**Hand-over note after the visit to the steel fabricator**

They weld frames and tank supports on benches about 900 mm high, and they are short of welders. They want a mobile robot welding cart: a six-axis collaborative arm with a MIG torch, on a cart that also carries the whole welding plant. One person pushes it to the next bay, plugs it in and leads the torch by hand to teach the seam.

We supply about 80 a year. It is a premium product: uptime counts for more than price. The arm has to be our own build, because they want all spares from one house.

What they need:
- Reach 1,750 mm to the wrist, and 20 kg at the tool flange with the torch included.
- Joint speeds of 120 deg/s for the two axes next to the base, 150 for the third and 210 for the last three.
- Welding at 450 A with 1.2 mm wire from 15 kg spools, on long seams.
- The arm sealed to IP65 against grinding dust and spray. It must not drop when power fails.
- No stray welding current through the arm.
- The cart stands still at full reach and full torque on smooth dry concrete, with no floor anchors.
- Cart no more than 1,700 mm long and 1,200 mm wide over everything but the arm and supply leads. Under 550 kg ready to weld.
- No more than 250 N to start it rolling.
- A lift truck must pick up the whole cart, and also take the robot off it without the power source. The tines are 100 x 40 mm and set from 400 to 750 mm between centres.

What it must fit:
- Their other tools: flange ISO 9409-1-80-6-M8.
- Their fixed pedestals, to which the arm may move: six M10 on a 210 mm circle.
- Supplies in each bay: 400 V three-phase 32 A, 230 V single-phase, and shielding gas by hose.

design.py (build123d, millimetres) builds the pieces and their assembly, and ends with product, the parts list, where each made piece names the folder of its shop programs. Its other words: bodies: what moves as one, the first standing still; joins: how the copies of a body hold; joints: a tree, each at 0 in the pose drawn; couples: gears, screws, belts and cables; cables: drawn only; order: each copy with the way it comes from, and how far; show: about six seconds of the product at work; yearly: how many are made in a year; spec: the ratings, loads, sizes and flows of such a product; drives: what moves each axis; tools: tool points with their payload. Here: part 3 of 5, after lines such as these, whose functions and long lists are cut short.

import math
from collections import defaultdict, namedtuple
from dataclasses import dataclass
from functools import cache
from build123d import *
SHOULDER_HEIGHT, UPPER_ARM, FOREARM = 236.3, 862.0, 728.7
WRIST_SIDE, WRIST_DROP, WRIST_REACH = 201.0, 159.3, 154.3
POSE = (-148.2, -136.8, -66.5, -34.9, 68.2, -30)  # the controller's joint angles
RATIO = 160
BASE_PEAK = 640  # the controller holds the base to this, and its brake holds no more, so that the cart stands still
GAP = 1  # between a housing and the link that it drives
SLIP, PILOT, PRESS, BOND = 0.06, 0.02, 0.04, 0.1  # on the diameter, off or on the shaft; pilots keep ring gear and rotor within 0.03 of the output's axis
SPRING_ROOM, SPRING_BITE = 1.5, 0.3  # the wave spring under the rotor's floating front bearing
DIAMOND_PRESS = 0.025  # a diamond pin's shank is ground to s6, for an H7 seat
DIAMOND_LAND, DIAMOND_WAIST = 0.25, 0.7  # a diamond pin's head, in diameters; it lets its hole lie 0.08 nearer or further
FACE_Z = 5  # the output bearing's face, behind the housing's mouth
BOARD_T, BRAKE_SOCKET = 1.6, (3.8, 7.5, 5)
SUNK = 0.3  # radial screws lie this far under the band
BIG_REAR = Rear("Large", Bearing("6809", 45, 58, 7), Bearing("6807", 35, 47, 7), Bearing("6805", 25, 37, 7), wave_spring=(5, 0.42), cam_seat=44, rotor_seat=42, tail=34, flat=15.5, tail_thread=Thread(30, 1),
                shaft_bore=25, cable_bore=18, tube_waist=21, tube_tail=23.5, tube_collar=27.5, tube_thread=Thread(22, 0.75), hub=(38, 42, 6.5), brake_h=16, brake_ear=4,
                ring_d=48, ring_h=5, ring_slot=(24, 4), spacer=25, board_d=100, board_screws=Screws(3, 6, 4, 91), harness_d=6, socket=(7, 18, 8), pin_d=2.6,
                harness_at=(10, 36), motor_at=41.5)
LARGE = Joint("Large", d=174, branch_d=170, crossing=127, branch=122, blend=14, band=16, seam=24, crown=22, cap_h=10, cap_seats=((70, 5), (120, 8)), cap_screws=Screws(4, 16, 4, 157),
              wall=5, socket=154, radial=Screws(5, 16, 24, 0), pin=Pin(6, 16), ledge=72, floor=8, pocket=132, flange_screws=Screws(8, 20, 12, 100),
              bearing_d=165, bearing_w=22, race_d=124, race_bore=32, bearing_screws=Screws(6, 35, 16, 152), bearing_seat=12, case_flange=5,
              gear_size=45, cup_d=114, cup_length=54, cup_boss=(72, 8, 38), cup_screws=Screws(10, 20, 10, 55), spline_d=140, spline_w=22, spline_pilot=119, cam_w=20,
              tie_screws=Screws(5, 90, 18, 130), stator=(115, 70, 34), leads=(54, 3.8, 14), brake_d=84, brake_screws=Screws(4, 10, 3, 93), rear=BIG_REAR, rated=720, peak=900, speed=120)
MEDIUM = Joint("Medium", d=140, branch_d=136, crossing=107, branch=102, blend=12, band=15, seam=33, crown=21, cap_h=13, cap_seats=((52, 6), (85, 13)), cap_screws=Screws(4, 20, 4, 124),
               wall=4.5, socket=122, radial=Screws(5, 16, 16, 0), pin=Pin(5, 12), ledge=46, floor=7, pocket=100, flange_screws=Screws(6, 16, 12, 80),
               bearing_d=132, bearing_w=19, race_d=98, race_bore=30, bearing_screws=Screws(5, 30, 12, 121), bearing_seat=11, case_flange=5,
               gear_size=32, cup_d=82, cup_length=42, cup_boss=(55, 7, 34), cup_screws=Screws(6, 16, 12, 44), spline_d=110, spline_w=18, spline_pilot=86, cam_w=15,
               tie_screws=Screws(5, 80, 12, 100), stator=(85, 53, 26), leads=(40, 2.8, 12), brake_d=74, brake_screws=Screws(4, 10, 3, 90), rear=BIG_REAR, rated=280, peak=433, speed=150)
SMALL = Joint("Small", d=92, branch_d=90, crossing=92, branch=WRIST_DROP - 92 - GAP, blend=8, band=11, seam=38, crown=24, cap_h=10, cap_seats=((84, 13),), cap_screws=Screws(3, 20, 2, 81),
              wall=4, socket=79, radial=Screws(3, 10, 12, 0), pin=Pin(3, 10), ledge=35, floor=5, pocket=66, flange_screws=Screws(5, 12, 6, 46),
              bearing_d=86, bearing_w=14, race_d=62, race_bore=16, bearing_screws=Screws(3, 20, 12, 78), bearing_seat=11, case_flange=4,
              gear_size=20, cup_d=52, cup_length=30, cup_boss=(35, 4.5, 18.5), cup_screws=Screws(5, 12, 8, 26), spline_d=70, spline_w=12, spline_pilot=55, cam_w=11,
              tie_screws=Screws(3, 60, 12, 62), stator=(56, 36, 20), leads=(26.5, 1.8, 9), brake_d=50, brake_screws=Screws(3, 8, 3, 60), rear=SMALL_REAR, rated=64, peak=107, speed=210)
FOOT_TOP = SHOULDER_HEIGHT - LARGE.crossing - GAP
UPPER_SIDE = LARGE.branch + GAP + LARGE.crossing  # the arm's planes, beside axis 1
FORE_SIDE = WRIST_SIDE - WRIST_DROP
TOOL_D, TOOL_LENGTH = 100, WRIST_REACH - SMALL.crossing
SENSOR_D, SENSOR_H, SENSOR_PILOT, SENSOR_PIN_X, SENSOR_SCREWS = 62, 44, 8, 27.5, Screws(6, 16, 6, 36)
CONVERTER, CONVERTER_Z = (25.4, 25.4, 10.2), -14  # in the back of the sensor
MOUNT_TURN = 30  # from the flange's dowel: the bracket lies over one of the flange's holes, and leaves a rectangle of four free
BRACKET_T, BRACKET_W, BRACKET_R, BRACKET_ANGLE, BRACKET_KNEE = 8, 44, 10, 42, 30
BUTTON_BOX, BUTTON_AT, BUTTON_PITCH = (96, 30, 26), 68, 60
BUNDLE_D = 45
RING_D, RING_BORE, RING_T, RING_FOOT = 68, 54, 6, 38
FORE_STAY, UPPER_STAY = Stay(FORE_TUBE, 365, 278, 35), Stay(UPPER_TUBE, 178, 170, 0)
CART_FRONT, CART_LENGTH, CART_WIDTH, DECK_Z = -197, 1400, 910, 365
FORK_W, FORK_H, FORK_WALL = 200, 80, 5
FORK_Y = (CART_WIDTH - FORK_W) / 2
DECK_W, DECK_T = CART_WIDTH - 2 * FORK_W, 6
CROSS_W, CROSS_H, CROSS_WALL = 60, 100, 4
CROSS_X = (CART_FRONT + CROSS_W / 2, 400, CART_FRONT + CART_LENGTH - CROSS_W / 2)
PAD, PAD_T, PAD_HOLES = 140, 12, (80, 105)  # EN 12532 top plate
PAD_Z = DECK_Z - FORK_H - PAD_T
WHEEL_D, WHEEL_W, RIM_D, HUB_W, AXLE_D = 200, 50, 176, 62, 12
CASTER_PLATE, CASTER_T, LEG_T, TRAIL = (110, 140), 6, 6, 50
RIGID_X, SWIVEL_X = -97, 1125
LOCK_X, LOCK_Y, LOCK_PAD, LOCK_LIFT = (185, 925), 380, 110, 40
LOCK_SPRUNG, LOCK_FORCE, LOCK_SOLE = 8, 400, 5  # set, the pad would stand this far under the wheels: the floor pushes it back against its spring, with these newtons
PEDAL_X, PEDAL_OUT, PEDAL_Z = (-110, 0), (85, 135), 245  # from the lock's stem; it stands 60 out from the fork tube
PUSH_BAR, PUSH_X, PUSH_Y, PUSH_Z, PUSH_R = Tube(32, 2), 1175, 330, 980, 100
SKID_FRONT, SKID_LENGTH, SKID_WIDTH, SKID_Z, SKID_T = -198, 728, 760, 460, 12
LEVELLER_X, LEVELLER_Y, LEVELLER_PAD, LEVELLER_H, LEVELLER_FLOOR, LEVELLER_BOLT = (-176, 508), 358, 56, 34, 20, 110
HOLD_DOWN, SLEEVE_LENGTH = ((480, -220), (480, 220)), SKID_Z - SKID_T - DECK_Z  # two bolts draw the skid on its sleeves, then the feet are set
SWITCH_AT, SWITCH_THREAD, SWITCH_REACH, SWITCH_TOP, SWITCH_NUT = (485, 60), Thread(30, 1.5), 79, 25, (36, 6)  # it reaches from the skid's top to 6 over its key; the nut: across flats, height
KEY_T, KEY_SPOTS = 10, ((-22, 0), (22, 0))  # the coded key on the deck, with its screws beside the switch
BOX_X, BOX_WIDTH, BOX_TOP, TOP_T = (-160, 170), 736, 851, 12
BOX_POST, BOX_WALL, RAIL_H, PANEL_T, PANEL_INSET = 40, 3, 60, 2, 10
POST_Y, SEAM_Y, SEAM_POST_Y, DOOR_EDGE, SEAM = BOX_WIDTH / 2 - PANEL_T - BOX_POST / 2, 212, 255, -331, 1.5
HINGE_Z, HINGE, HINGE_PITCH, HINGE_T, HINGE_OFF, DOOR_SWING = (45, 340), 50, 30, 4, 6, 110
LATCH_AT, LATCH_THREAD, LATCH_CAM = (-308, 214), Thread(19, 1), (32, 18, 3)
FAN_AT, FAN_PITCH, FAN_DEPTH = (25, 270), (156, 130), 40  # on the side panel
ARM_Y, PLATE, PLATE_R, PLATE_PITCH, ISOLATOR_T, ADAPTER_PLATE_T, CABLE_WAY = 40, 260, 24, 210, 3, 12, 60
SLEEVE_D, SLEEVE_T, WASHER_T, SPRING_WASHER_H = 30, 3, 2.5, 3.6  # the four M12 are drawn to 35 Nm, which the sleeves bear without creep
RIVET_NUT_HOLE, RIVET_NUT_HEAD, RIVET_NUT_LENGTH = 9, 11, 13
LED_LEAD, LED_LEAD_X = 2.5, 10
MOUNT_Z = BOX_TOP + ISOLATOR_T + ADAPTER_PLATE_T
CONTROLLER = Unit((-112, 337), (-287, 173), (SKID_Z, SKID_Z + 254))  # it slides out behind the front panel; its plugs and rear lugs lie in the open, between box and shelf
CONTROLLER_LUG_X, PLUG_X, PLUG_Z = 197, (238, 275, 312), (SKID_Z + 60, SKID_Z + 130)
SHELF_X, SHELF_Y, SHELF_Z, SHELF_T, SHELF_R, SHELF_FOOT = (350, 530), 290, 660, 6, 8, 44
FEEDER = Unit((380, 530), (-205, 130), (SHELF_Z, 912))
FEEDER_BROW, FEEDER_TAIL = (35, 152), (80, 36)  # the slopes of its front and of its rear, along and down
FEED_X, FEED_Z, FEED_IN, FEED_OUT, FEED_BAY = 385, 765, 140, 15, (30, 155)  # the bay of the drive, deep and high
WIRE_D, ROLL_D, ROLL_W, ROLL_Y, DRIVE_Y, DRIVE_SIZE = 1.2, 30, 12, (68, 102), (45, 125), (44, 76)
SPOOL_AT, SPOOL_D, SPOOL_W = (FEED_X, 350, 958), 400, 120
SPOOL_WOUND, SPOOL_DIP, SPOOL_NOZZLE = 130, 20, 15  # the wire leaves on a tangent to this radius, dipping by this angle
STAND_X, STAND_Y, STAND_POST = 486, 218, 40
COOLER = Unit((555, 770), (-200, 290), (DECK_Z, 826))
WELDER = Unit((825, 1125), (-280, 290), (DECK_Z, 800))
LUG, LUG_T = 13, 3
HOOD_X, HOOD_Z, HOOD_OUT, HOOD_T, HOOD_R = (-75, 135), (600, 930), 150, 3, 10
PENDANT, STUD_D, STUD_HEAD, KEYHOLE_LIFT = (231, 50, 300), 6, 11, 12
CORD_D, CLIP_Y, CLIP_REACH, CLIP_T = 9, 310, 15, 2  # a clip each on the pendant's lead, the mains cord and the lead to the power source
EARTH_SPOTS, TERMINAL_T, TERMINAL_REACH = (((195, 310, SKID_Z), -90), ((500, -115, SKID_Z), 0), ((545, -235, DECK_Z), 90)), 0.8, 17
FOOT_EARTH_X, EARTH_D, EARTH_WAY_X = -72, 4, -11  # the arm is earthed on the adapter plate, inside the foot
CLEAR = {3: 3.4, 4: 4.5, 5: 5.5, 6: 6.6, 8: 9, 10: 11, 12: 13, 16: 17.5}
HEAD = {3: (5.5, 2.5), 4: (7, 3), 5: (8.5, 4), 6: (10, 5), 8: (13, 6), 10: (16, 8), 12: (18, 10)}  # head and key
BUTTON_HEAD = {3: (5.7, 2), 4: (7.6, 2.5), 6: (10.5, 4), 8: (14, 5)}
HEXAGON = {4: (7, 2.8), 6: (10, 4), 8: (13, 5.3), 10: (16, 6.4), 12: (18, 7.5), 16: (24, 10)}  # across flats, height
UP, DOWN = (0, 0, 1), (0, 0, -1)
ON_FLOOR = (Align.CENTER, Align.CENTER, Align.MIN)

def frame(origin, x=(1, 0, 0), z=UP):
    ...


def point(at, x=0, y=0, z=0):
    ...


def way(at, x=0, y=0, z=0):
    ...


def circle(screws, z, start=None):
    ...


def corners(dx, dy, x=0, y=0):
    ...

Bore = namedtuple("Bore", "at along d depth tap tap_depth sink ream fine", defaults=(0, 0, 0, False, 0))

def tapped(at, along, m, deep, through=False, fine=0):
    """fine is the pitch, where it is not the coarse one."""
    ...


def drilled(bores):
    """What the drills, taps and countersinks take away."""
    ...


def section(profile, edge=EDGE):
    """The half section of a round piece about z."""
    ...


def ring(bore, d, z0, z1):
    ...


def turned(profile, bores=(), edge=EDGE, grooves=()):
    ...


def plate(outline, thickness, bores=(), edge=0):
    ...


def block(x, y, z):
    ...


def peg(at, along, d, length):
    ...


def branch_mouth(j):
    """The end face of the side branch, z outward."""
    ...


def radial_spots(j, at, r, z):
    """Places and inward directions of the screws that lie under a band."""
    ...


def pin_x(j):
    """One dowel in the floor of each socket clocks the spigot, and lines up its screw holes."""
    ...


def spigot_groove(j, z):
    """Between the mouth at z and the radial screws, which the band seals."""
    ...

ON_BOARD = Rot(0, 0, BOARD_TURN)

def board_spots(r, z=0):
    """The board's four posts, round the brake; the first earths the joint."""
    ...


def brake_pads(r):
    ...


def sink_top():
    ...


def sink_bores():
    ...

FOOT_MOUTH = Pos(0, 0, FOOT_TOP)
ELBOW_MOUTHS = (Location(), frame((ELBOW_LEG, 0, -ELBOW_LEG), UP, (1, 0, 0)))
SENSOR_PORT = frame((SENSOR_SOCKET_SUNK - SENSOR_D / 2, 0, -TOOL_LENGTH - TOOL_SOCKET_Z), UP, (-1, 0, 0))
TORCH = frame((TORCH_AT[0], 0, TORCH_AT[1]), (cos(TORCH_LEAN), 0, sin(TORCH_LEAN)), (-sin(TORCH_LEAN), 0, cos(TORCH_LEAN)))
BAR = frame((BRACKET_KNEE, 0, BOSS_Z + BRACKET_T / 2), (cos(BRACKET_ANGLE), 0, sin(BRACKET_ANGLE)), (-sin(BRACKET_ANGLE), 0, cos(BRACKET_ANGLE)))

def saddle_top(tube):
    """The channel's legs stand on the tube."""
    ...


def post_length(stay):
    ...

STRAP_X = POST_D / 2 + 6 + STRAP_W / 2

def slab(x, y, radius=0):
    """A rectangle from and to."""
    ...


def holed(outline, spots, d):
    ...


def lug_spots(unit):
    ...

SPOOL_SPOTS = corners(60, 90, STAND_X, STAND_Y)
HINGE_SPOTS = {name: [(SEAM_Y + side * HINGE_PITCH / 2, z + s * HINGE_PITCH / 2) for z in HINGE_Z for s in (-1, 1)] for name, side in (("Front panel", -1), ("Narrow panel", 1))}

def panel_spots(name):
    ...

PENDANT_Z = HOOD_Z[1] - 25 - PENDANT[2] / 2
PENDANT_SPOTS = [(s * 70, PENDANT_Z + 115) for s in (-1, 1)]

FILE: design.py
# ---------------------------------------------------------------- bought for the cart; z = 0 is the floor
def top_plate():
    return Pos(0, 0, PAD_Z - CASTER_T) * plate(holed(slab(*[(-side / 2, side / 2) for side in CASTER_PLATE], 10), corners(*PAD_HOLES), CLEAR[10]), CASTER_T)


def caster_legs(x, top):
    """Both legs, from the axle at x up to top."""
    with BuildPart() as legs:
        with BuildSketch(Plane.XZ):
            with Locations((x, WHEEL_D / 2)):
                Circle(19)
            Polygon((x - 19, WHEEL_D / 2), (x + 19, WHEEL_D / 2), (42, top), (-42, top), align=None)
            with Locations((x, WHEEL_D / 2)):
                Circle(AXLE_D / 2 + 0.25, mode=Mode.SUBTRACT)
        extrude(amount=HUB_W / 2 + 0.25 + LEG_T, both=True)
        Box(400, HUB_W + 0.5, 2 * (top - 8), mode=Mode.SUBTRACT)
    return legs.part


def make_rigid_caster():
    with BuildPart() as caster:
        add([top_plate(), caster_legs(0, PAD_Z - CASTER_T)])
    return caster.part


SWIVEL_Z = PAD_Z - CASTER_T - 16


def make_swivel_plate():
    with BuildPart() as swivel:
        add(top_plate())
        revolve(section([(0, SWIVEL_Z - 14), (22, SWIVEL_Z - 14), (22, SWIVEL_Z - 10), (14, SWIVEL_Z - 10), (14, SWIVEL_Z), (48, SWIVEL_Z), (48, SWIVEL_Z + 16), (0, SWIVEL_Z + 16)], 0), Axis.Z)
    return swivel.part


def make_swivel_fork():
    with BuildPart() as fork:
        add(caster_legs(-TRAIL, SWIVEL_Z - 2))
        add(peg((0, 0, SWIVEL_Z - 9.95), UP, 100, 9.9))
        add(peg((0, 0, SWIVEL_Z - 20), UP, 28.1, 30), mode=Mode.SUBTRACT)
        add(peg((0, 0, SWIVEL_Z - 20), UP, 46, 10.05), mode=Mode.SUBTRACT)
    return fork.part


def make_wheel_centre():
    half = [(AXLE_D / 2 + 0.05, HUB_W / 2), (22, HUB_W / 2), (25, 8), (RIM_D / 2 - 18, 6), (RIM_D / 2 - 9, WHEEL_W / 2), (RIM_D / 2, WHEEL_W / 2)]
    return turned([(r, -z) for r, z in half] + half[::-1], edge=1)

def make_tyre():
    with BuildPart() as tyre:
        revolve(section(ring(RIM_D, WHEEL_D, -WHEEL_W / 2, WHEEL_W / 2), 0), Axis.Z)
        fillet(tyre.edges().filter_by(GeomType.CIRCLE).group_by(SortBy.RADIUS)[-1], 8)
    return tyre.part


LOCK_STEM, LOCK_MOUTH, LOCK_GUIDE, LOCK_COLLAR = 28, 110, 20, 10
PLUNGER_D, PLUNGER_FROM, PLUNGER_HEAD, LOCK_RESERVE = 20, 40, (88, 94), 3  # the pad's plunger in the stem, and how much further a bump can push it in


def make_lock_body():
    """Top plate, spring tube, and the pedal on its lever."""
    with BuildPart() as lock:
        add(top_plate())
        add(peg((0, 0, LOCK_MOUTH), UP, 42, PAD_Z - CASTER_T - LOCK_MOUTH))
        add([block((-16, 0), (-PEDAL_OUT[1] + 5, 0), (PEDAL_Z - 14, PEDAL_Z)), block((20, 34), (-5, 5), (LOCK_MOUTH, 230))])
        extrude(Pos(0, 0, PEDAL_Z) * slab(PEDAL_X, (-PEDAL_OUT[1], -PEDAL_OUT[0]), 6), 5)
        add([peg((0, 0, LOCK_MOUTH), UP, LOCK_STEM + 0.2, LOCK_GUIDE + 1), peg((0, 0, LOCK_MOUTH + LOCK_GUIDE), UP, LOCK_STEM + 6.4, LOCK_COLLAR + LOCK_LIFT)], mode=Mode.SUBTRACT)
    return lock.part


def make_lock_stem():
    """The pedal's toggle holds it down on the body's shoulder. The pad's spring lies inside it."""
    stem, collar, guide, room = LOCK_STEM / 2, LOCK_MOUTH + LOCK_GUIDE, PLUNGER_D / 2 + 0.1, PLUNGER_D / 2 + 2
    end, floor, roof = PLUNGER_FROM + LOCK_RESERVE, PLUNGER_HEAD[0] - LOCK_SPRUNG, PLUNGER_HEAD[1] + LOCK_RESERVE
    return turned([(guide, end), (stem, end), (stem, collar), (stem + 3, collar), (stem + 3, collar + LOCK_COLLAR), (0, collar + LOCK_COLLAR), (0, roof), (room, roof), (room, floor), (guide, floor)], edge=0)


def make_lock_foot():
    """Pad, toggle bracket and plunger; the floor has pushed it back into the stem."""
    r, stem, plunger, (z0, z1) = LOCK_PAD / 2, LOCK_STEM / 2, PLUNGER_D / 2, PLUNGER_HEAD
    with BuildPart() as foot:
        revolve(section([(0, LOCK_SOLE), (r, LOCK_SOLE), (r, 9), (r - 10, 14), (22, 18), (20, 30), (stem, 30), (stem, PLUNGER_FROM), (plunger, PLUNGER_FROM),
                         (plunger, z0), (plunger + 1.9, z0), (plunger + 1.9, z1), (0, z1)], 0), Axis.Z)
        for y in (-20, 15):
            with BuildSketch(Plane.XZ.offset(-y - 5)):
                Polygon((-24, 14), (20, 14), (26, 66), (-44, 66), align=None)
            extrude(amount=5)
        add(peg((-30, -26, 56), (0, 1, 0), 10, 52))
    return foot.part


def make_lock_sole():
    return turned(ring(0, LOCK_PAD - 4, 0, LOCK_SOLE))


def make_leveller():
    """A swivel pad, which takes the end of its bolt."""
    r = LEVELLER_PAD / 2
    return turned([(0, 0), (r, 0), (r, 8), (r - 6, 16), (12, 24), (12, LEVELLER_H), (8, LEVELLER_H), (8, LEVELLER_FLOOR), (0, LEVELLER_FLOOR)], edge=0)


def make_skid_switch():
    """A threaded barrel that hangs through the skid plate by its collar, with its plug on top."""
    r = SWITCH_THREAD.d / 2
    return turned([(0, -SWITCH_REACH), (r, -SWITCH_REACH), (r, 0), (20, 0), (20, 5), (7, 5), (7, SWITCH_TOP), (0, SWITCH_TOP)])


def make_switch_nut():
    with BuildPart() as nut:
        with BuildSketch():
            RegularPolygon(SWITCH_NUT[0] / 2, 6, major_radius=False)
            Circle(SWITCH_THREAD.d / 2, mode=Mode.SUBTRACT)
        extrude(amount=SWITCH_NUT[1])
    return nut.part


def make_skid_key():
    return plate(holed(slab((-29, 29), (-14, 14), 6), KEY_SPOTS, CLEAR[4]), KEY_T)


def make_hinge_leaf(fixed):
    """About the pin, with the panels' face at x = HINGE_OFF. The door's leaf has a lug that stops on the other."""
    side, face, half = 1 if fixed else -1, (HINGE_OFF - HINGE_T, HINGE_OFF), HINGE / 2
    knuckles = [(-half, -12.1), (12.1, half)] if fixed else [(-12, 12)]
    with BuildPart() as leaf:
        add(block(face, sorted((side * 6.5, side * half)), (-half, half)))
        fillet(leaf.edges().filter_by(Axis.X).group_by(Axis.Y)[-1 if fixed else 0], 4)
        for z0, z1 in knuckles:
            add([peg((0, 0, z0), UP, 11, z1 - z0), block(face, sorted((0, side * 6.5)), (z0, z1))])
        if not fixed:
            add(Rot(0, 0, DOOR_SWING) * block((-2, face[0]), (0, 11), (-6, 6)))
        add(peg((0, 0, -half), UP, 5 if fixed else 5.1, HINGE), mode=Mode.ADD if fixed else Mode.SUBTRACT)
        add([peg((0, side * HINGE_PITCH / 2, s * HINGE_PITCH / 2), (1, 0, 0), CLEAR[4], HINGE_OFF) for s in (-1, 1)], mode=Mode.SUBTRACT)
    return leaf.part


# The latch's z runs into the box from the door's face; its cam turns behind the corner post.
CAM_Z = PANEL_T + BOX_POST + 0.1
LATCH_BORES = [tapped((0, 0, CAM_Z + LATCH_CAM[2] - 0.5), DOWN, 6, 10)]


def make_latch_housing():
    return turned([(6.05, -4), (13, -4), (14, 0), (LATCH_THREAD.d / 2, 0), (LATCH_THREAD.d / 2, 18), (6.05, 18)])


def make_latch_wing():
    with BuildPart() as wing:
        revolve(section([(0, -10), (10, -10), (10, -4.05), (6, -4.05), (6, 18.05), (8, 18.05), (8, CAM_Z), (0, CAM_Z)]), Axis.Z)
        with BuildSketch(Plane.XY.offset(-10)):
            SlotOverall(44, 7)
        extrude(amount=-12)
        add(block((-4.5, 4.5), (-4.5, 4.5), (CAM_Z, LATCH_BORES[0].at[2])))
        add(drilled(LATCH_BORES), mode=Mode.SUBTRACT)
    return wing.part


def make_latch_cam():
    reach, wide, t = LATCH_CAM
    with BuildPart() as cam:
        with BuildSketch(Plane.XY.offset(CAM_Z)):
            with Locations(((wide / 2 - reach) / 2, 0)):
                SlotOverall(reach + wide / 2, wide)
            Rectangle(9 + SLIP, 9 + SLIP, mode=Mode.SUBTRACT)
        extrude(amount=t)
    return cam.part


def make_latch_nut():
    with BuildPart() as nut:
        with BuildSketch():
            RegularPolygon(12, 6, major_radius=False)
            Circle(LATCH_THREAD.d / 2, mode=Mode.SUBTRACT)
        extrude(amount=4)
    return nut.part


def lugs(unit, m):
    """Feet at the screws, each reaching toward the case."""
    feet = [holed(slab(*[(c - 11 - 10 * (c > high), c + 11 + 10 * (c < low)) for c, (low, high) in zip(p, unit)], 3), [p], CLEAR[m]) for p in lug_spots(unit)]
    return [Pos(0, 0, unit.z[0]) * plate(foot, LUG_T) for foot in feet]


def louvres(x, y, z, count, pitch):
    return [block(x, (y - 1, y + 3), (z + k * pitch, z + k * pitch + pitch / 2)) for k in range(count)]


CONTROLLER_PORTS = {"arm": (0, ARM_Y, CONTROLLER.z[1] + 22), "fan": (FAN_AT[0], -190, CONTROLLER.z[1] + 10),
                    **{name: (x, CONTROLLER.y[1] + 14, z) for row, z in zip((("pendant", "mains", "welder"), ("earth", "button", "switch")), PLUG_Z) for name, x in zip(row, PLUG_X)}}


def make_control_box():
    c = CONTROLLER
    with BuildPart() as box:
        add(block(*c))
        fillet(box.edges().filter_by(Axis.Y), 6)
        add(lugs(c, 8))
        add([peg(CONTROLLER_PORTS["arm"], DOWN, 34, 22), peg(CONTROLLER_PORTS["fan"], DOWN, 12, 10)])
        add([peg(p, (0, -1, 0), 22, 14) for name, p in CONTROLLER_PORTS.items() if name not in ("arm", "fan")])
        add(louvres((-20, 110), c.y[1] - 2, c.z[0] + 70, 9, 14), mode=Mode.SUBTRACT)
    return box.part


FAN_BORES = [tapped((x, y, 0), UP, 6, 15) for x, y in corners(*FAN_PITCH)]


def make_filter_fan():
    with BuildPart() as fan:
        Box(FAN_PITCH[0] + 16, FAN_PITCH[1] + 14, 15, align=ON_FLOOR)
        Box(120, 120, FAN_DEPTH, align=ON_FLOOR)
        Cylinder(57, FAN_DEPTH, align=ON_FLOOR, mode=Mode.SUBTRACT)
        with Locations((0, 0, 15)):
            Cylinder(22, FAN_DEPTH - 15, align=ON_FLOOR)
            with PolarLocations(39, 7):
                Box(38, 2, 20, rotation=(35, 0, 0), align=ON_FLOOR)
        add(drilled(FAN_BORES), mode=Mode.SUBTRACT)
    return fan.part


FEEDER_PORTS = {name: (FEEDER.x[1] - dx, FEEDER.y[0] - 20, SHELF_Z + dz) for name, dx, dz in (("power", 76, 72), ("control", 40, 76), ("gas", 34, 28), ("cold", 84, 28), ("hot", 58, 28))}
FEEDER_FRONT = Pos(sum(FEEDER.x) / 2, FEEDER.y[0] + FEEDER_BROW[0], FEEDER.z[1]) * Rot(math.degrees(math.atan2(*FEEDER_BROW[::-1])), 0, 0)  # from the top of the slope, z outward
SPOOL_OUTLET = Pos(*SPOOL_AT) * Rot(SPOOL_DIP, 0, 0) * frame((0, -math.sqrt(SPOOL_D ** 2 / 4 - SPOOL_WOUND ** 2) - SPOOL_NOZZLE, -SPOOL_WOUND), z=(0, -1, 0))


def feeder_shape(grow):
    """The case: a flat roof, a sloping front, and a slope toward the spool."""
    ((x0, x1), (y0, y1), (z0, z1)), (brow, drop) = FEEDER, FEEDER_BROW
    with BuildPart() as case:
        with BuildSketch(Plane.YZ.offset(x0 - grow)):
            Polygon((y0, z0), (y1, z0), (y1, z1 - FEEDER_TAIL[1] + grow), (y1 - FEEDER_TAIL[0], z1 + grow), (y0 + brow * (1 + grow / drop), z1 + grow), (y0, z1 - drop), align=None)
        extrude(amount=x1 - x0 + 2 * grow)
        add(block((x0 - grow, x0 + FEED_BAY[0] + grow), (y0, y1), (z0, z0 + FEED_BAY[1])), mode=Mode.SUBTRACT)
    return case.part


def drive_block(x, inset=0):
    return block(x, (DRIVE_Y[0] + inset, DRIVE_Y[1] - inset), (FEED_Z - DRIVE_SIZE[1] / 2 + inset, FEED_Z + DRIVE_SIZE[1] / 2 - inset))


def make_feeder():
    """Its drive stands in the bay: inlet guide, two pairs of rolls, and the bundle's socket, all on the line of feed."""
    face, wall = FEED_X - DRIVE_SIZE[0] / 2, FEEDER.x[0] + FEED_BAY[0]
    with BuildPart() as feeder:
        add([feeder_shape(0), *lugs(FEEDER, 6), drive_block((face, wall))])
        add([drive_block((face, FEED_X + ROLL_W / 2), 5), FEEDER_FRONT * block((-62, 62), (-125, -12), (-4, 1))], mode=Mode.SUBTRACT)
        add([peg((FEED_X - ROLL_W / 2, y, FEED_Z + s * (ROLL_D + 0.4) / 2), (1, 0, 0), ROLL_D, ROLL_W) for y in ROLL_Y for s in (-1, 1)])
        add([peg((FEED_X, FEED_OUT, FEED_Z), (0, 1, 0), BUNDLE_D + 3, DRIVE_Y[0] - FEED_OUT), peg((FEED_X, FEED_IN, FEED_Z), (0, -1, 0), 18, FEED_IN - DRIVE_Y[1])])
        add(peg((FEED_X, FEED_OUT, FEED_Z), (0, 1, 0), WIRE_D, FEED_IN - FEED_OUT), mode=Mode.SUBTRACT)
        add([FEEDER_FRONT * peg((-22, -52, -4), UP, 40, 20), FEEDER_FRONT * block((14, 54), (-100, -78), (-4, -1))])
        add([peg(FEEDER_PORTS[name], (0, 1, 0), d, 20) for name, d in (("power", 36), ("control", 24), ("gas", 14), ("cold", 16), ("hot", 16))])
    return feeder.part


def make_drive_guard():
    face = FEED_X - DRIVE_SIZE[0] / 2
    with BuildPart() as guard:
        add(drive_block((face - 3, face)))
    return guard.part


def make_feeder_cover():
    with BuildPart() as cover:
        add(feeder_shape(1.5))
        add([feeder_shape(0), block((FEEDER.x[0], FEEDER.x[1] + 5), FEEDER.y, (SHELF_Z, SHELF_Z + 12))], mode=Mode.SUBTRACT)
    return cover.part


def make_spool():
    """A 300 mm spool in its round case, on a stand."""
    (x, y, z), half = SPOOL_AT, STAND_POST / 2
    with BuildPart() as spool:
        add(peg((x - SPOOL_W / 2, y, z), (1, 0, 0), SPOOL_D, SPOOL_W))
        fillet(spool.edges().filter_by(GeomType.CIRCLE), 30)
        add([peg((x + 20, y, z), (1, 0, 0), SPOOL_D + 8, 8), peg((x, y, z), (1, 0, 0), 60, STAND_X + half + 6 - x), SPOOL_OUTLET * peg((0, 0, 0), DOWN, 18, 2 * SPOOL_NOZZLE)])
        add([block((STAND_X - half, STAND_X + half), *span) for span in (((STAND_Y - half, STAND_Y + half), (SHELF_Z, z + half)), ((STAND_Y, y), (z - half, z + half)))])
        add(Pos(0, 0, SHELF_Z) * plate(holed(slab((STAND_X - 41, STAND_X + 41), (STAND_Y - 56, STAND_Y + 56), 6), SPOOL_SPOTS, CLEAR[6]), LUG_T))
    return spool.part


COUPLING, COOLER_RECESS = 140, 5
COOLER_PORTS = {"cold": (COOLER.x[1] - 50, COOLER.y[0] - COUPLING, 620), "hot": (COOLER.x[1] - 25, COOLER.y[0] - COUPLING, 640), "supply": (COOLER.x[0] + 50, COOLER.y[0] - 15, 430)}
FLOW_SWITCH_AT = (COOLER.x[0] + 75, COOLER.y[0] + COOLER_RECESS, 700)


def make_cooler():
    (x0, x1), (y0, y1), (z0, z1) = COOLER
    with BuildPart() as cooler:
        add(block(*COOLER))
        fillet(cooler.edges().filter_by(Axis.Y).group_by(Axis.Z)[-1], 6)
        add(lugs(COOLER, 6))
        with BuildSketch(Plane.XZ.offset(-y0)):
            with Locations(((x0 + x1) / 2, z1 - 58)), GridLocations(20, 20, 8, 4):
                Rectangle(11, 11, rotation=45)
        extrude(amount=-4, mode=Mode.SUBTRACT)
        add(block((x0 + 15, x1 - 15), (y0 - 1, y0 + COOLER_RECESS), (600, z1 - 115)), mode=Mode.SUBTRACT)
        add([peg(COOLER_PORTS["supply"], (0, 1, 0), 20, 15), peg(((x0 + x1) / 2, y1 - 90, z1), UP, 60, 18)])
        add(block((x0 + 60, x0 + 80), (y0 - 1, y0 + 2), (470, 580)), mode=Mode.SUBTRACT)
    return cooler.part


def make_coupling():
    """A quick coupling with its sleeve and the hose's ferrule, from the hose toward the cooler."""
    end = COUPLING + COOLER_RECESS
    return turned([(4, 0), (8.5, 0), (8.5, 24), (7, 24), (7, 30), (11, 30), (11, 62), (8, 62), (8, 90), (11, 90), (11, 100), (7, 100), (7, end), (4, end)], edge=0.8)


def make_flow_switch():
    """From the cooler's front outward."""
    with BuildPart() as switch:
        revolve(section([(0, 0), (10, 0), (10, 60), (17, 60), (17, 100), (13, 100), (13, 108), (0, 108)], 1), Axis.Z)
        add(peg((0, 0, 80), (0, -1, 0), 20, 45))
    return switch.part


WELDER_PORTS = {name: (WELDER.x[0] + dx, WELDER.y[0] - 24, z) for name, dx, z in (("torch", 70, 600), ("work", 230, 600), ("control", 150, 520), ("cooler", 150, 440))}
WELDER_PORTS |= {name: (WELDER.x[0] + dx, WELDER.y[1] + 24, z) for name, dx, z in (("robot", 70, 440), ("mains", 240, 500))}


def make_welder():
    (x0, x1), (y0, y1), (z0, z1) = WELDER
    with BuildPart() as welder:
        add([block(*WELDER), *lugs(WELDER, 6)])
        add([block((x0 + 20, x1 - 20), (y0 - 1, y0 + 12), (660, z1 - 20)), *louvres((x0 + 190, x1 - 20), y0, 400, 9, 16), *louvres((x0 + 30, x1 - 30), y1 - 2, 560, 10, 20)], mode=Mode.SUBTRACT)
        add([block((x, x + 60), (y0 + 8, y0 + 12), (720, 750)) for x in (x0 + 50, x0 + 130)] + [peg((x, y0 + 12, 688), (0, -1, 0), 30, 22) for x in (x0 + 80, x0 + 160, x0 + 240)])
        add([peg(p, (0, 1 if p[1] < 0 else -1, 0), 36 if name in ("torch", "work") else 26, 24) for name, p in WELDER_PORTS.items()])
        for y in (y0 + 14, y1 - 14):
            add([peg((x0 + 4, y, z1 + 26), (1, 0, 0), 24, x1 - x0 - 8), *[block((x, x + 26), (y - 10, y + 10), (z1, z1 + 26)) for x in (x0 + 8, x1 - 34)]])
    return welder.part


def make_welder_cover():
    (x0, x1), (y0, y1), (z0, z1) = WELDER
    with BuildPart() as cover:
        add([block((x0 - 1.5, x1 + 1.5), (y0 + 30, y1 - 30), (z0 + 12, z1 + 1.5)), block((x0 - 1.5, x1 + 1.5), (y0, y1), (z0 + 12, z1 - 20))])
        add(block(*WELDER), mode=Mode.SUBTRACT)
        add([block((x0 - 3, x1 + 3), (y0 + 60, y0 + 180), (z, z + 7)) for z in range(z0 + 60, z0 + 240, 20)], mode=Mode.SUBTRACT)
    return cover.part


PENDANT_OFF = 6


def make_pendant():
    """With its screen, its emergency stop and two hanging studs."""
    (w, t, h), x = PENDANT, HOOD_T + PENDANT_OFF
    with BuildPart() as pendant:
        add(block((x, x + t), (-w / 2, w / 2), (PENDANT_Z - h / 2, PENDANT_Z + h / 2)))
        fillet(pendant.edges().filter_by(Axis.X), 20)
        add(block((x + t - 1.5, x + t), (-82, 82), (PENDANT_Z - 135, PENDANT_Z + 95)), mode=Mode.SUBTRACT)
        add([peg((x + t, 75, PENDANT_Z + 122), (1, 0, 0), 20, 10), peg((x + t + 10, 75, PENDANT_Z + 122), (1, 0, 0), 34, 10), peg((x + t / 2, 0, PENDANT_Z - h / 2), DOWN, 18, 20)])
        add([peg((HOOD_T, y, z), (1, 0, 0), 20, PENDANT_OFF) for y, z in PENDANT_SPOTS + [(0, PENDANT_Z - 120)]])
        add([peg((x, y, z), (-1, 0, 0), d, length) for y, z in PENDANT_SPOTS for x, d, length in ((HOOD_T, STUD_D, HOOD_T + 1), (-0.5, STUD_HEAD, 3))])
    return pendant.part


# ================================================================ standard parts
@cache
def make_screw(kind, d, length):
    tip = [(0, -length), (0.4 * d, -length), (d / 2, 0.1 * d - length)]
    with BuildPart() as screw:
        if kind == "ISO4017":
            revolve(section([*tip, (d / 2, 0), (0, 0)], 0), Axis.Z)
            with BuildSketch():
                RegularPolygon(HEXAGON[d][0] / 2, 6, major_radius=False)
            extrude(amount=HEXAGON[d][1])
        else:
            head, key = BUTTON_HEAD[d] if kind == "ISO7380" else HEAD[d]
            crown = {"ISO4762": [(d / 2, 0), (head / 2, 0), (head / 2, 0.9 * d), (head / 2 - 0.1 * d, d)],
                     "ISO7380": [(d / 2, 0), (head / 2, 0), (head / 2, 0.08 * d), (0.45 * head, 0.22 * d), (0.34 * head, 0.42 * d), (0.62 * key, 0.55 * d)],
                     "ISO10642": [(d / 2, -0.62 * d), (1.12 * d, 0)]}[kind]
            revolve(section([*tip, *crown, (0, crown[-1][1])], 0), Axis.Z)
            with BuildSketch(Plane.XY.offset(crown[-1][1])):
                RegularPolygon((0.62 * d if kind == "ISO10642" else key) / 2, 6, major_radius=False)
            extrude(amount=-(0.55 if kind == "ISO4762" else 0.36) * d, mode=Mode.SUBTRACT)
    return screw.part


def make_nut(d, high, collar=0):
    with BuildPart() as nut:
        with BuildSketch():
            RegularPolygon(HEXAGON[d][0] / 2, 6, major_radius=False)
        extrude(amount=high)
        if collar:
            with Locations((0, 0, high)):
                Cone(0.7 * d, 0.6 * d + 0.2, collar, align=ON_FLOOR)
        Cylinder(d / 2, 4 * high, mode=Mode.SUBTRACT)
    return nut.part


def make_rivet_nut():
    """As set, with its bulge behind the post's wall."""
    r, end = RIVET_NUT_HOLE / 2, -RIVET_NUT_LENGTH
    return turned([(3, end), (r, end), (r, -BOX_WALL - 2), (r + 0.9, -BOX_WALL - 1), (r, -BOX_WALL), (r, r - RIVET_NUT_HEAD / 2), (RIVET_NUT_HEAD / 2, 0), (3.3, 0), (3.3, -5), (3, -5)], edge=0)


def make_cable_entry():
    """It closes the foot, and grips the harness, the light's lead and the earth wire."""
    r = CABLE_WAY / 2 + 0.3
    return turned([(0, 1 - ADAPTER_PLATE_T), (r, 1 - ADAPTER_PLATE_T), (r, 0), (r + 4, 0), (r + 4, 3), (0, 3)],
                  [Bore((x, 0, 3), DOWN, d, ADAPTER_PLATE_T + 3) for x, d in ((0, BIG_REAR.harness_d), (LED_LEAD_X, LED_LEAD), (EARTH_WAY_X, EARTH_D))], edge=1)


def make_cord_clip():
    r = CORD_D / 2 + 1
    with BuildPart() as clip:
        add([peg((-6, 0, r), (1, 0, 0), 2 * r, 12), block((-6, 6), (0, CLIP_REACH + 7), (0, CLIP_T))])
        add([peg((-6, 0, r), (1, 0, 0), CORD_D, 12), peg((0, CLIP_REACH, 0), UP, CLEAR[6], CLIP_T)], mode=Mode.SUBTRACT)
    return clip.part


def make_earth_terminal():
    with BuildPart() as terminal:
        Cylinder(6, TERMINAL_T, align=ON_FLOOR)
        add([block((0, TERMINAL_REACH), (-2, 2), (0, TERMINAL_T)), peg((TERMINAL_REACH, 0, 3), (-1, 0, 0), 5.5, 8)])
        Cylinder(CLEAR[6] / 2, TERMINAL_T, align=ON_FLOOR, mode=Mode.SUBTRACT)
    return terminal.part


def make_washer():
    return turned(ring(13, SLEEVE_D, 0, WASHER_T), edge=0)


def make_spring_washer():
    """As drawn down; it keeps the bolt tight while the laminate settles."""
    return turned([(6.5, SPRING_WASHER_H - 3), (14.5, 0), (14.5, 3), (9, SPRING_WASHER_H), (6.5, SPRING_WASHER_H)], edge=0)


@cache
def make_dowel(d, length):
    return turned(ring(0, d, 0, length), edge=d / 10)


@cache
def make_diamond_pin(d, length):
    """A round shank, and a head that bears on two lands only: it holds along y, and leaves x free."""
    half, shank, head, land, waist = length / 2, (d + DIAMOND_PRESS) / 2, (d - PILOT) / 2, DIAMOND_LAND * d / 2, DIAMOND_WAIST * d / 2
    with BuildPart() as pin:
        revolve(section([(0, 0), (shank - d / 10, 0), (shank, d / 10), (shank, half), (head, half), (head, length - d / 6), (head - d / 6, length), (0, length)], 0), Axis.Z)
        with BuildSketch(Plane.XY.offset(half)):
            Circle(d)
            Polygon((waist, 0), (land, d / 2), (-land, d / 2), (-waist, 0), (-land, -d / 2), (land, -d / 2), align=None, mode=Mode.SUBTRACT)
        extrude(amount=half, mode=Mode.SUBTRACT)
    return pin.part


# ================================================================ the arm's frames
def link_frames():
    table = ((SHOULDER_HEIGHT, 0, 90), (0, -UPPER_ARM, 0), (0, -FOREARM, 0), (WRIST_SIDE, 0, 90), (WRIST_DROP, 0, -90), (WRIST_REACH, 0, 0))
    frames = [Pos(0, ARM_Y, MOUNT_Z)]
    for angle, (side, length, twist) in zip(POSE, table):
        frames.append(frames[-1] * Rot(0, 0, angle) * Pos(length, 0, side) * Rot(twist, 0, 0))
    return frames


F = link_frames()
BASE, TOOL = F[0], F[6]
SIZES = (LARGE, LARGE, MEDIUM, SMALL, SMALL, SMALL)
AXES = ("base", "shoulder", "elbow", "wrist 1", "wrist 2", "wrist 3")
LINKS = ("cart", "shoulder link", "upper arm", "forearm", "wrist 1 link", "wrist 2 link", "tool")
HOUSINGS = (frame(point(BASE, z=FOOT_TOP + GAP), way(F[1], z=1)),
            frame(point(F[1], z=LARGE.branch + GAP), way(F[2], -1), way(F[1], z=1)),
            frame(point(F[2], z=UPPER_SIDE - MEDIUM.crossing), way(F[2], 1), way(F[2], z=1)),
            frame(point(F[3], z=FORE_SIDE + SMALL.crossing), way(F[3], 1), way(F[3], z=-1)),
            frame(point(F[4], z=SMALL.crossing), way(F[3], z=-1), way(F[4], z=-1)),
            frame(point(F[5], z=SMALL.crossing), way(F[4], z=-1), way(F[5], z=-1)))
BRANCHES = [at * branch_mouth(j) for at, j in zip(HOUSINGS, SIZES)]
ELBOW = frame(point(HOUSINGS[2], z=-GAP), way(F[3], -1), way(F[2], z=1))
FORE_MOUTH = ELBOW * ELBOW_MOUTHS[1]
DRIVEN = (BASE * FOOT_MOUTH, BRANCHES[0], ELBOW, BRANCHES[4], BRANCHES[5], TOOL * Pos(0, 0, GAP - TOOL_LENGTH) * Rot(180, 0, 0))
OUTPUTS = [at * Pos(0, 0, GAP) for at in DRIVEN]
CASE_LINKS = [LINKS[k + (k < 2)] for k in range(6)]  # the first two motors ride on the link that they turn
OUTPUT_LINKS = [LINKS[k + (k >= 2)] for k in range(6)]
FORE_POST = frame(point(F[3], FORE_STAY.along, 0, FORE_SIDE), way(F[3], -1), way(F[3], y=-1))
UPPER_POST = frame(point(F[2], UPPER_STAY.along, 0, UPPER_SIDE), way(F[2], -1), way(F[2], y=-1))
MOUNT = TOOL * Rot(0, 0, MOUNT_TURN)
GUN = MOUNT * TORCH
HOOD = frame((sum(HOOD_X) / 2, BOX_WIDTH / 2, 0), (0, 1, 0))
FAN = frame((FAN_AT[0], PANEL_T - BOX_WIDTH / 2, SKID_Z + FAN_AT[1]), z=(0, 1, 0))
TEACH = MOUNT * BAR * Pos(BUTTON_AT, 0, BRACKET_T / 2)


def ring_frame(at, stay):
    return at * Pos(0, 0, stay.height) * Rot(0, 0, stay.turn) * frame((0, 0, 0), (0, 1, 0), (1, 0, 0))


# ================================================================ where each copy stands, and the order of assembly
places, bodies, joins, order, standard = defaultdict(list), defaultdict(list, cart=[]), [], [], {}
joints, couples, drives = [], [], []
HERE = Location()


def put(name, body, at=HERE):
    places[name].append(at)
    bodies[body].append(f"{name}-{len(places[name])}")
    return bodies[body][-1]


def step(copies, at=HERE, toward=UP, travel=300):
    return {"put": [copies] if isinstance(copies, str) else list(copies), "from": [round(v, 6) for v in way(at, *toward)], "travel": travel}


def group(name, steps):
    order.append({"group": name, "steps": steps})
    return "@" + name


def screws(kind, d, length, body, at, spots, head=UP):
    """One step that drives parallel screws; head is the side that they come from."""
    name = {"ISO4762": "Cap screw", "ISO7380": "Button screw", "ISO10642": "Sunk screw", "ISO4017": "Bolt"}[kind] + f" M{d}x{length}"
    standard[name] = {"bought": f"{kind} M{d}x{length}"}
    return step([put(name, body, at * Plane(p, z_dir=head).location) for p in spots], at, head, length + 2)


def screw_circle(s, body, at, z, head, start=None):
    return screws("ISO4762", s.d, s.length, body, at, circle(s, z, start), head)


def bearing(b, at, inner_body, outer_body):
    return [put(f"Bearing {b.code} inner", inner_body, at), put(f"Bearing {b.code} outer", outer_body, at)]


def dowel(pin, body, at, seat, diamond=False):
    """The step that presses it half into its seat, at the origin of at. A diamond pin is the second of two close fits: x of at lies in line with the first."""
    name = f"{'Diamond pin' if diamond else 'Dowel'} {pin.d}x{pin.length}"
    if not diamond:
        standard[name] = {"bought": f"ISO2338 {pin.d}x{pin.length}"}
    joins.append([put(name, body, at * Pos(0, 0, -pin.length / 2)), seat, "press"])
    return step(joins[-1][0], at, travel=pin.length)


def o_ring(name, body, at, groove_sizes):
    return {"put": [put(f"{name} O-ring", body, at * Pos(0, 0, sum(groove_sizes[1:]) / 2))], "in_place": "opened"}


def build_board(k):
    """The steps that put a joint's board on its own posts, over the brake; all plugs stand on top."""
    j, case, r = SIZES[k], CASE_LINKS[k], SIZES[k].rear
    at, (x, y) = HOUSINGS[k] * ON_BOARD, r.harness_at
    on_plate, on_board = at * Pos(0, 0, j.brake_z), at * Pos(0, 0, j.board_z + BOARD_T)
    board, grommet = (put(name, case, at * Pos(0, 0, j.board_z)) for name in (f"{r.name} drive board", f"{j.name} harness grommet"))
    sockets = [put(f"{r.name} socket", case, on_board * p) for p in (Pos(x, y) * Rot(0, 0, 90), Pos(-x, y) * Rot(0, 0, -90))]
    sockets.append(put(f"{r.name} motor socket", case, on_board * Pos(-r.motor_at)))
    sockets.append(put("Brake socket", case, on_board * Pos(brake_pads(r)[0][0])))
    joins.extend([s, board, "solder"] for s in sockets)
    steps = [step([put(f"{r.name} spacer", case, on_plate * Pos(*p)) for p in board_spots(r)], at, travel=40)]
    if j is LARGE:
        sink, pad = put("Heat sink", case, on_plate), put("Gap pad", case, on_plate * Pos(0, 0, sink_top()))
        joins.append([pad, sink, "glue"])
        steps += [step(sink, at), screws("ISO4762", 4, 30, case, on_plate, [b.at for b in sink_bores()]), step(pad, at)]
    wired = group(f"{AXES[k]} board", [step(board, at), step(sockets, at), step(grommet, at, travel=20)])
    return steps + [step(wired, at), screws("ISO4762", *r.board_screws[:2], case, on_board, board_spots(r))]

def build_joint(k):
    """One joint module, from its rotor outward; z is toward the cap. It is zeroed on a rig against its two dowel holes, and its board keeps that zero."""
    j, at, out, case, output, spin, axis = SIZES[k], HOUSINGS[k], OUTPUTS[k], CASE_LINKS[k], OUTPUT_LINKS[k], AXES[k] + " rotor", AXES[k]
    r, n, on_plate = j.rear, j.name, at * ON_BOARD * Pos(0, 0, j.brake_z)
    holder, peak = ("Base", BASE_PEAK) if k == 0 else (n, j.peak)  # the base's brake has weaker springs
    housing, carrier, end_plate, gear_case, stator, spline = (put(f"{n} {name}", case, at) for name in ("housing", "stator carrier", "end plate", "gear case", "stator", "circular spline"))
    shaft, rotor, cam = (put(f"{n} {name}", spin, at) for name in ("rotor shaft", "rotor", "wave generator"))
    flange, tube, cup, race = (put(f"{n} {name}", output, out) for name in ("output flange", "hollow shaft", "flexspline", "inner race"))
    brake_hub, disc, motor_ring = (put(name, spin, at * Pos(0, 0, j.brake_z)) for name in (f"{r.name} brake hub", f"{holder} brake disc", f"{r.name} motor ring"))
    brake, bush, seal = put(f"{holder} brake", case, on_plate), put(f"{n} lead bush", case, on_plate), put(f"{n} seal", case, at)
    spring, output_ring = put(f"{r.name} wave spring", case, at * Pos(0, 0, j.front_z - SPRING_ROOM)), put(f"{r.name} output ring", output, out * Pos(0, 0, j.ring_z))
    front, rear = (bearing(b, at * Pos(0, 0, z), spin, case) for b, z in ((r.front_bearing, j.front_z), (r.rear_bearing, j.rear_z)))
    inner = bearing(r.inner_bearing, at * Pos(0, 0, j.cam_z), output, spin)
    joins.extend([[front[0], shaft, "press"], [rear[0], shaft, "press"], [bush, end_plate, "press"], [stator, carrier, "glue"], [rotor, shaft, "glue"], [cam, shaft, "press"],
                  [inner[1], shaft, "glue"], [tube, flange, "glue"], [seal, housing, "press"]])
    armature = group(f"{axis} armature", [step(shaft, at), step(rotor, at)])
    hub = group(f"{axis} output bearing", [step([put(f"{n} outer race", case, at), race], at), step(cup, at), screw_circle(j.cup_screws, output, out, j.cup_z + j.cup_boss[1], UP)])
    drive = group(f"{axis} drive", [
        step(carrier, at), step(spring, at), step(front, at), step(stator, at), step(armature, at), step(end_plate, at), step(rear, at), step(bush, at), step(cam, at, DOWN),
        step(inner, at, DOWN), step(spline, at, DOWN), step(gear_case, at, DOWN), screw_circle(j.tie_screws, case, at, j.brake_z, UP), step(hub, at, DOWN),
        step(brake_hub, at), step([brake, disc], at), screw_circle(j.brake_screws, case, on_plate, r.brake_ear, UP, 0), step(motor_ring, at)])
    pinned = [dowel(j.pin, output, out * frame((SENSOR_PIN_X, 0, FACE_Z - j.floor), z=DOWN), flange, diamond=True)] if k == 5 else []  # while the bare flange lies on the anvil
    spindle = group(f"{axis} flange", [step(flange, at), *pinned, step(tube, at), o_ring(n, output, out, spigot_groove(j, -GAP))])
    steps = [step(housing, at), step(drive, at, DOWN), screw_circle(j.bearing_screws, case, at, j.bearing_seat, DOWN), step(seal, at, DOWN), step(spindle, at, DOWN),
             step(output_ring, at), *build_board(k), socket_dowel(j, case, BRANCHES[k], housing)]
    if k < 5:
        steps.append(screw_circle(j.flange_screws, output, out, FACE_Z - j.floor, DOWN))
    else:  # the last flange's screws hold the force sensor too
        sensor, port = put("Force sensor", output, out), put("Sensor socket", output, out * SENSOR_PORT)
        converter, inlet = (put(name, output, out * Pos(0, 0, CONVERTER_Z)) for name in ("Tool converter", f"{r.name} socket"))
        joins.extend([[converter, sensor, "glue"], [inlet, converter, "solder"]])
        front_pin = dowel(j.pin, output, out * frame((SENSOR_PIN_X, 0, -SENSOR_H), z=DOWN), sensor, diamond=True)
        steps += [step(group("sensor", [step([sensor, port], at), front_pin, step(converter, at), step(inlet, at)]), at, DOWN),
                  screw_circle(j.flange_screws._replace(length=20), output, out, -8, DOWN)]
    turn = {"type": "hinge", "at": point(at), "axis": way(F[k], z=1)}
    joints.extend([{"name": axis, "on": LINKS[k], "moves": LINKS[k + 1], "range": [-360 - POSE[k], 360 - POSE[k]], **turn}, {"name": spin, "on": case, "moves": spin, **turn}])
    couples.append({"follows": spin, "drive": axis, "ratio": RATIO if k < 2 else -RATIO, "between": [cam, cup], "unit": True})
    drives.append({"joint": axis, "by": [stator, rotor], "rated": min(j.rated, peak), "peak": peak, "speed": j.speed, "brake": True})
    return group(f"{axis} joint", steps)


def socket_dowel(j, body, mouth, piece):
    return dowel(j.pin, body, mouth * Pos(pin_x(j), 0, -j.band), piece)


def connect(piece, mouth, side, j, body):
    return [step(piece, mouth, side, 60),
            *[screws("ISO10642", j.radial.d, j.radial.length, body, HERE, [p], tuple(-Vector(inward))) for p, inward in radial_spots(j, mouth, j.band_seat / 2 - SUNK, -j.band / 2)],
            {"put": [put(f"{j.name} band", body, mouth * Pos(0, 0, -j.band))], "in_place": "opened"}]


def build_tube(name, body, root, root_at, head, head_at):
    tube = put(f"{name} tube", body, root_at * Pos(0, 0, root.length))
    ends = [put(f"{name} root", body, root_at), put(f"{name} head", body, head_at)]
    joins.extend([end, tube, "glue"] for end in ends)  # toughened epoxy, cured in a jig that holds both spigots in line and their dowel holes clocked
    return group(f"{name} link", [step(tube, root_at), step(ends[0], root_at, DOWN), step(ends[1], root_at),
                                  *[o_ring(c.joint.name, body, at, spigot_groove(c.joint, 0)) for c, at in ((root, root_at), (head, head_at))]])


def build_stay(name, body, at, stay, tube):
    top = at * Pos(0, 0, saddle_top(stay.tube))
    saddle, post, eye = put("Saddle", body, top), put(f"{name} post", body, top), put("Bundle ring", body, ring_frame(at, stay) * Pos(0, 0, -RING_T / 2))
    cap, grommet, strap = put("Post cap", body, top * Pos(0, 0, post_length(stay))), put("Ring grommet", body, ring_frame(at, stay)), put(f"{name} strap", body, at * Pos(STRAP_X))
    joins.extend([[post, saddle, "weld"], [cap, post, "weld"], [eye, cap, "weld"], [strap, saddle, "clamp"], [strap, tube, "clamp"]])
    order.append(step(group(f"{name} stay", [step(saddle, at), step(post, at), step(cap, at), step(eye, at), step(grommet, ring_frame(at, stay), travel=20)]), at, travel=60))
    order.append({"put": [strap], "in_place": "opened"})


def build_cart():
    low = DECK_Z - DECK_T
    deck = put("Deck", "cart", Pos(0, 0, low))
    forks = [put("Fork tube", "cart", frame((CART_FRONT, s * FORK_Y, DECK_Z - FORK_H / 2), (0, 1, 0), (1, 0, 0))) for s in (-1, 1)]
    crosses = [put("Cross member", "cart", frame((x, -DECK_W / 2, low - CROSS_H / 2), z=(0, 1, 0))) for x in CROSS_X]
    spots = [(x, s * y) for x, y in ((RIGID_X, FORK_Y), (SWIVEL_X, FORK_Y), *[(x, LOCK_Y) for x in LOCK_X]) for s in (-1, 1)]
    pads = [put("Pad", "cart", Pos(*p, PAD_Z)) for p in spots]
    joins.extend([[c, f, "weld"] for c in crosses for f in forks] + [[deck, c, "weld"] for c in crosses] + [[p, forks[k % 2], "weld"] for k, p in enumerate(pads)])  # MIG
    cones, bar = [put("Guide cone", "cart", Pos(*p, DECK_Z)) for p in HOLD_DOWN], put("Push bar", "cart", Pos(PUSH_X, 0, DECK_Z))
    joins.extend([[c, deck, "weld"] for c in cones] + [[bar, f, "weld"] for f in forks])
    steps, wheels = [step(forks), step(crosses), step(deck), step(pads, toward=DOWN), step([*cones, bar])], []
    for k, (x, y) in enumerate(spots):
        at, side = Pos(x, y), ("near", "far")[k % 2]
        if k < 4:
            name, holder = f"{('front', 'rear')[k // 2]} {side} wheel", "cart" if k < 2 else f"{side} swivel"
            axle, across = at * frame((-TRAIL * (k > 1), 0, WHEEL_D / 2), z=(0, 1 if k % 2 else -1, 0)), HUB_W / 2 + 0.25 + LEG_T
            unit = [put("Rigid caster", "cart", at)] if k < 2 else [put("Swivel plate", "cart", at), put("Swivel fork", holder, at)]
            wheels += [step([put("Wheel centre", name, axle), put("Tyre", name, axle)], toward=DOWN), screws("ISO4017", AXLE_D, 90, holder, axle, [(0, 0, across)]),
                       step(put("Axle nut", holder, axle * frame((0, 0, -across), z=DOWN)), axle, DOWN, 30)]
            if k > 1:
                joints.append({"name": holder, "type": "hinge", "on": "cart", "moves": holder, "at": (x, y, SWIVEL_Z), "axis": UP})
            joints.append({"name": name, "type": "hinge", "on": holder, "moves": name, "at": point(axle), "axis": (0, 1, 0)})
        else:
            name, at = f"{('front', 'rear')[k // 2 - 2]} {side} lock", at * Rot(0, 0, 180 * (k % 2))
            unit = [put("Floor lock", "cart", at), put("Lock stem", name, at), put("Lock foot", f"{name} pad", at), put("Lock sole", f"{name} pad", at)]
            slide = {"type": "slide", "at": (x, y, LOCK_MOUTH), "axis": UP}
            joints.extend([{"name": name, "on": "cart", "moves": name, "range": [0, LOCK_LIFT], "holds_by": unit[:2], **slide},  # the pad springs out as it leaves the floor
                           {"name": f"{name} pad", "on": name, "moves": f"{name} pad", "range": [-LOCK_SPRUNG, LOCK_RESERVE], "after": {name: LOCK_LIFT}, "holds_by": unit[1:3], **slide}])
        steps += [step(unit, toward=DOWN), screws("ISO4762", 10, 16, "cart", Pos(x, y), [(*p, PAD_Z - CASTER_T) for p in corners(*PAD_HOLES)], DOWN)]
    order.append(step(group("caster cart", steps + wheels)))
    for name, unit in (("Power source", WELDER), ("Cooler", COOLER)):
        parts = [put("Power source cover", "cart")] if unit is WELDER else [put("Flow switch", "cart", frame(FLOW_SWITCH_AT, z=(0, -1, 0))),
                                                                           *[put("Hose coupling", "cart", frame(COOLER_PORTS[end], z=(0, 1, 0))) for end in ("cold", "hot")]]
        order.extend([step([put(name, "cart"), *parts]),
                      screws("ISO4017", 6, 10, "cart", HERE, [(*p, DECK_Z + LUG_T) for p in lug_spots(unit)])])
    key = Pos(*SWITCH_AT, DECK_Z)
    order.extend([step(put("Skid key", "cart", key)), screws("ISO7380", 4, 16, "cart", key, [(*p, KEY_T) for p in KEY_SPOTS])])
    return forks


def wall(origin, along):
    """A panel's plane."""
    return frame((*origin, SKID_Z), along, Vector(along).cross(Vector(UP)))


def build_door():
    """The steps that hang the door and close the box's front."""
    at, out = wall((BOX_X[0], 0), (0, 1, 0)), DOWN
    latch, pins = at * Pos(*LATCH_AT), [Pos(BOX_X[0] - HINGE_OFF, SEAM_Y, SKID_Z + z) for z in HINGE_Z]
    door, narrow, lock = put("Front panel", "door", at), put("Narrow panel", "cart", at), [put("Latch housing", "door", latch), put("Latch wing", "latch", latch)]
    hinges = [[put("Fixed hinge leaf", "cart", pin), put("Door hinge leaf", "door", pin)] for pin in pins]
    steps = [step([door, narrow]), *[step(pair, at, out, 20) for pair in hinges], step(lock, at, out, 60), step(put("Latch nut", "door", latch * Pos(0, 0, PANEL_T)), at, travel=60)]
    for name, body in (("Front panel", "door"), ("Narrow panel", "cart")):
        steps += [screws("ISO7380", 4, 10, body, at, [(*p, -HINGE_T) for p in HINGE_SPOTS[name]], out), step([put("Hinge nut", body, at * Pos(*p, PANEL_T)) for p in HINGE_SPOTS[name]], at, travel=20)]
    joints.extend([{"name": "door", "type": "hinge", "on": "cart", "moves": "door", "at": point(pins[0]), "axis": DOWN, "range": [0, DOOR_SWING], "after": {"latch": 90}, "holds_by": "hand"},
                   {"name": "latch", "type": "hinge", "on": "door", "moves": "latch", "at": point(latch), "axis": way(latch, z=1), "holds_by": lock}])
    return [step(group("door", steps), at, out, 200), step(put("Door stile", "cart", at), at, out, 60),
            screws("ISO7380", 6, 16, "cart", at, [(*p, 0) for p in panel_spots("Narrow panel") + panel_spots("Door stile")], out),
            step(put("Latch cam", "latch", latch), at, travel=20), screws("ISO7380", 6, 10, "latch", latch, [(0, 0, CAM_Z + LATCH_CAM[2])])]
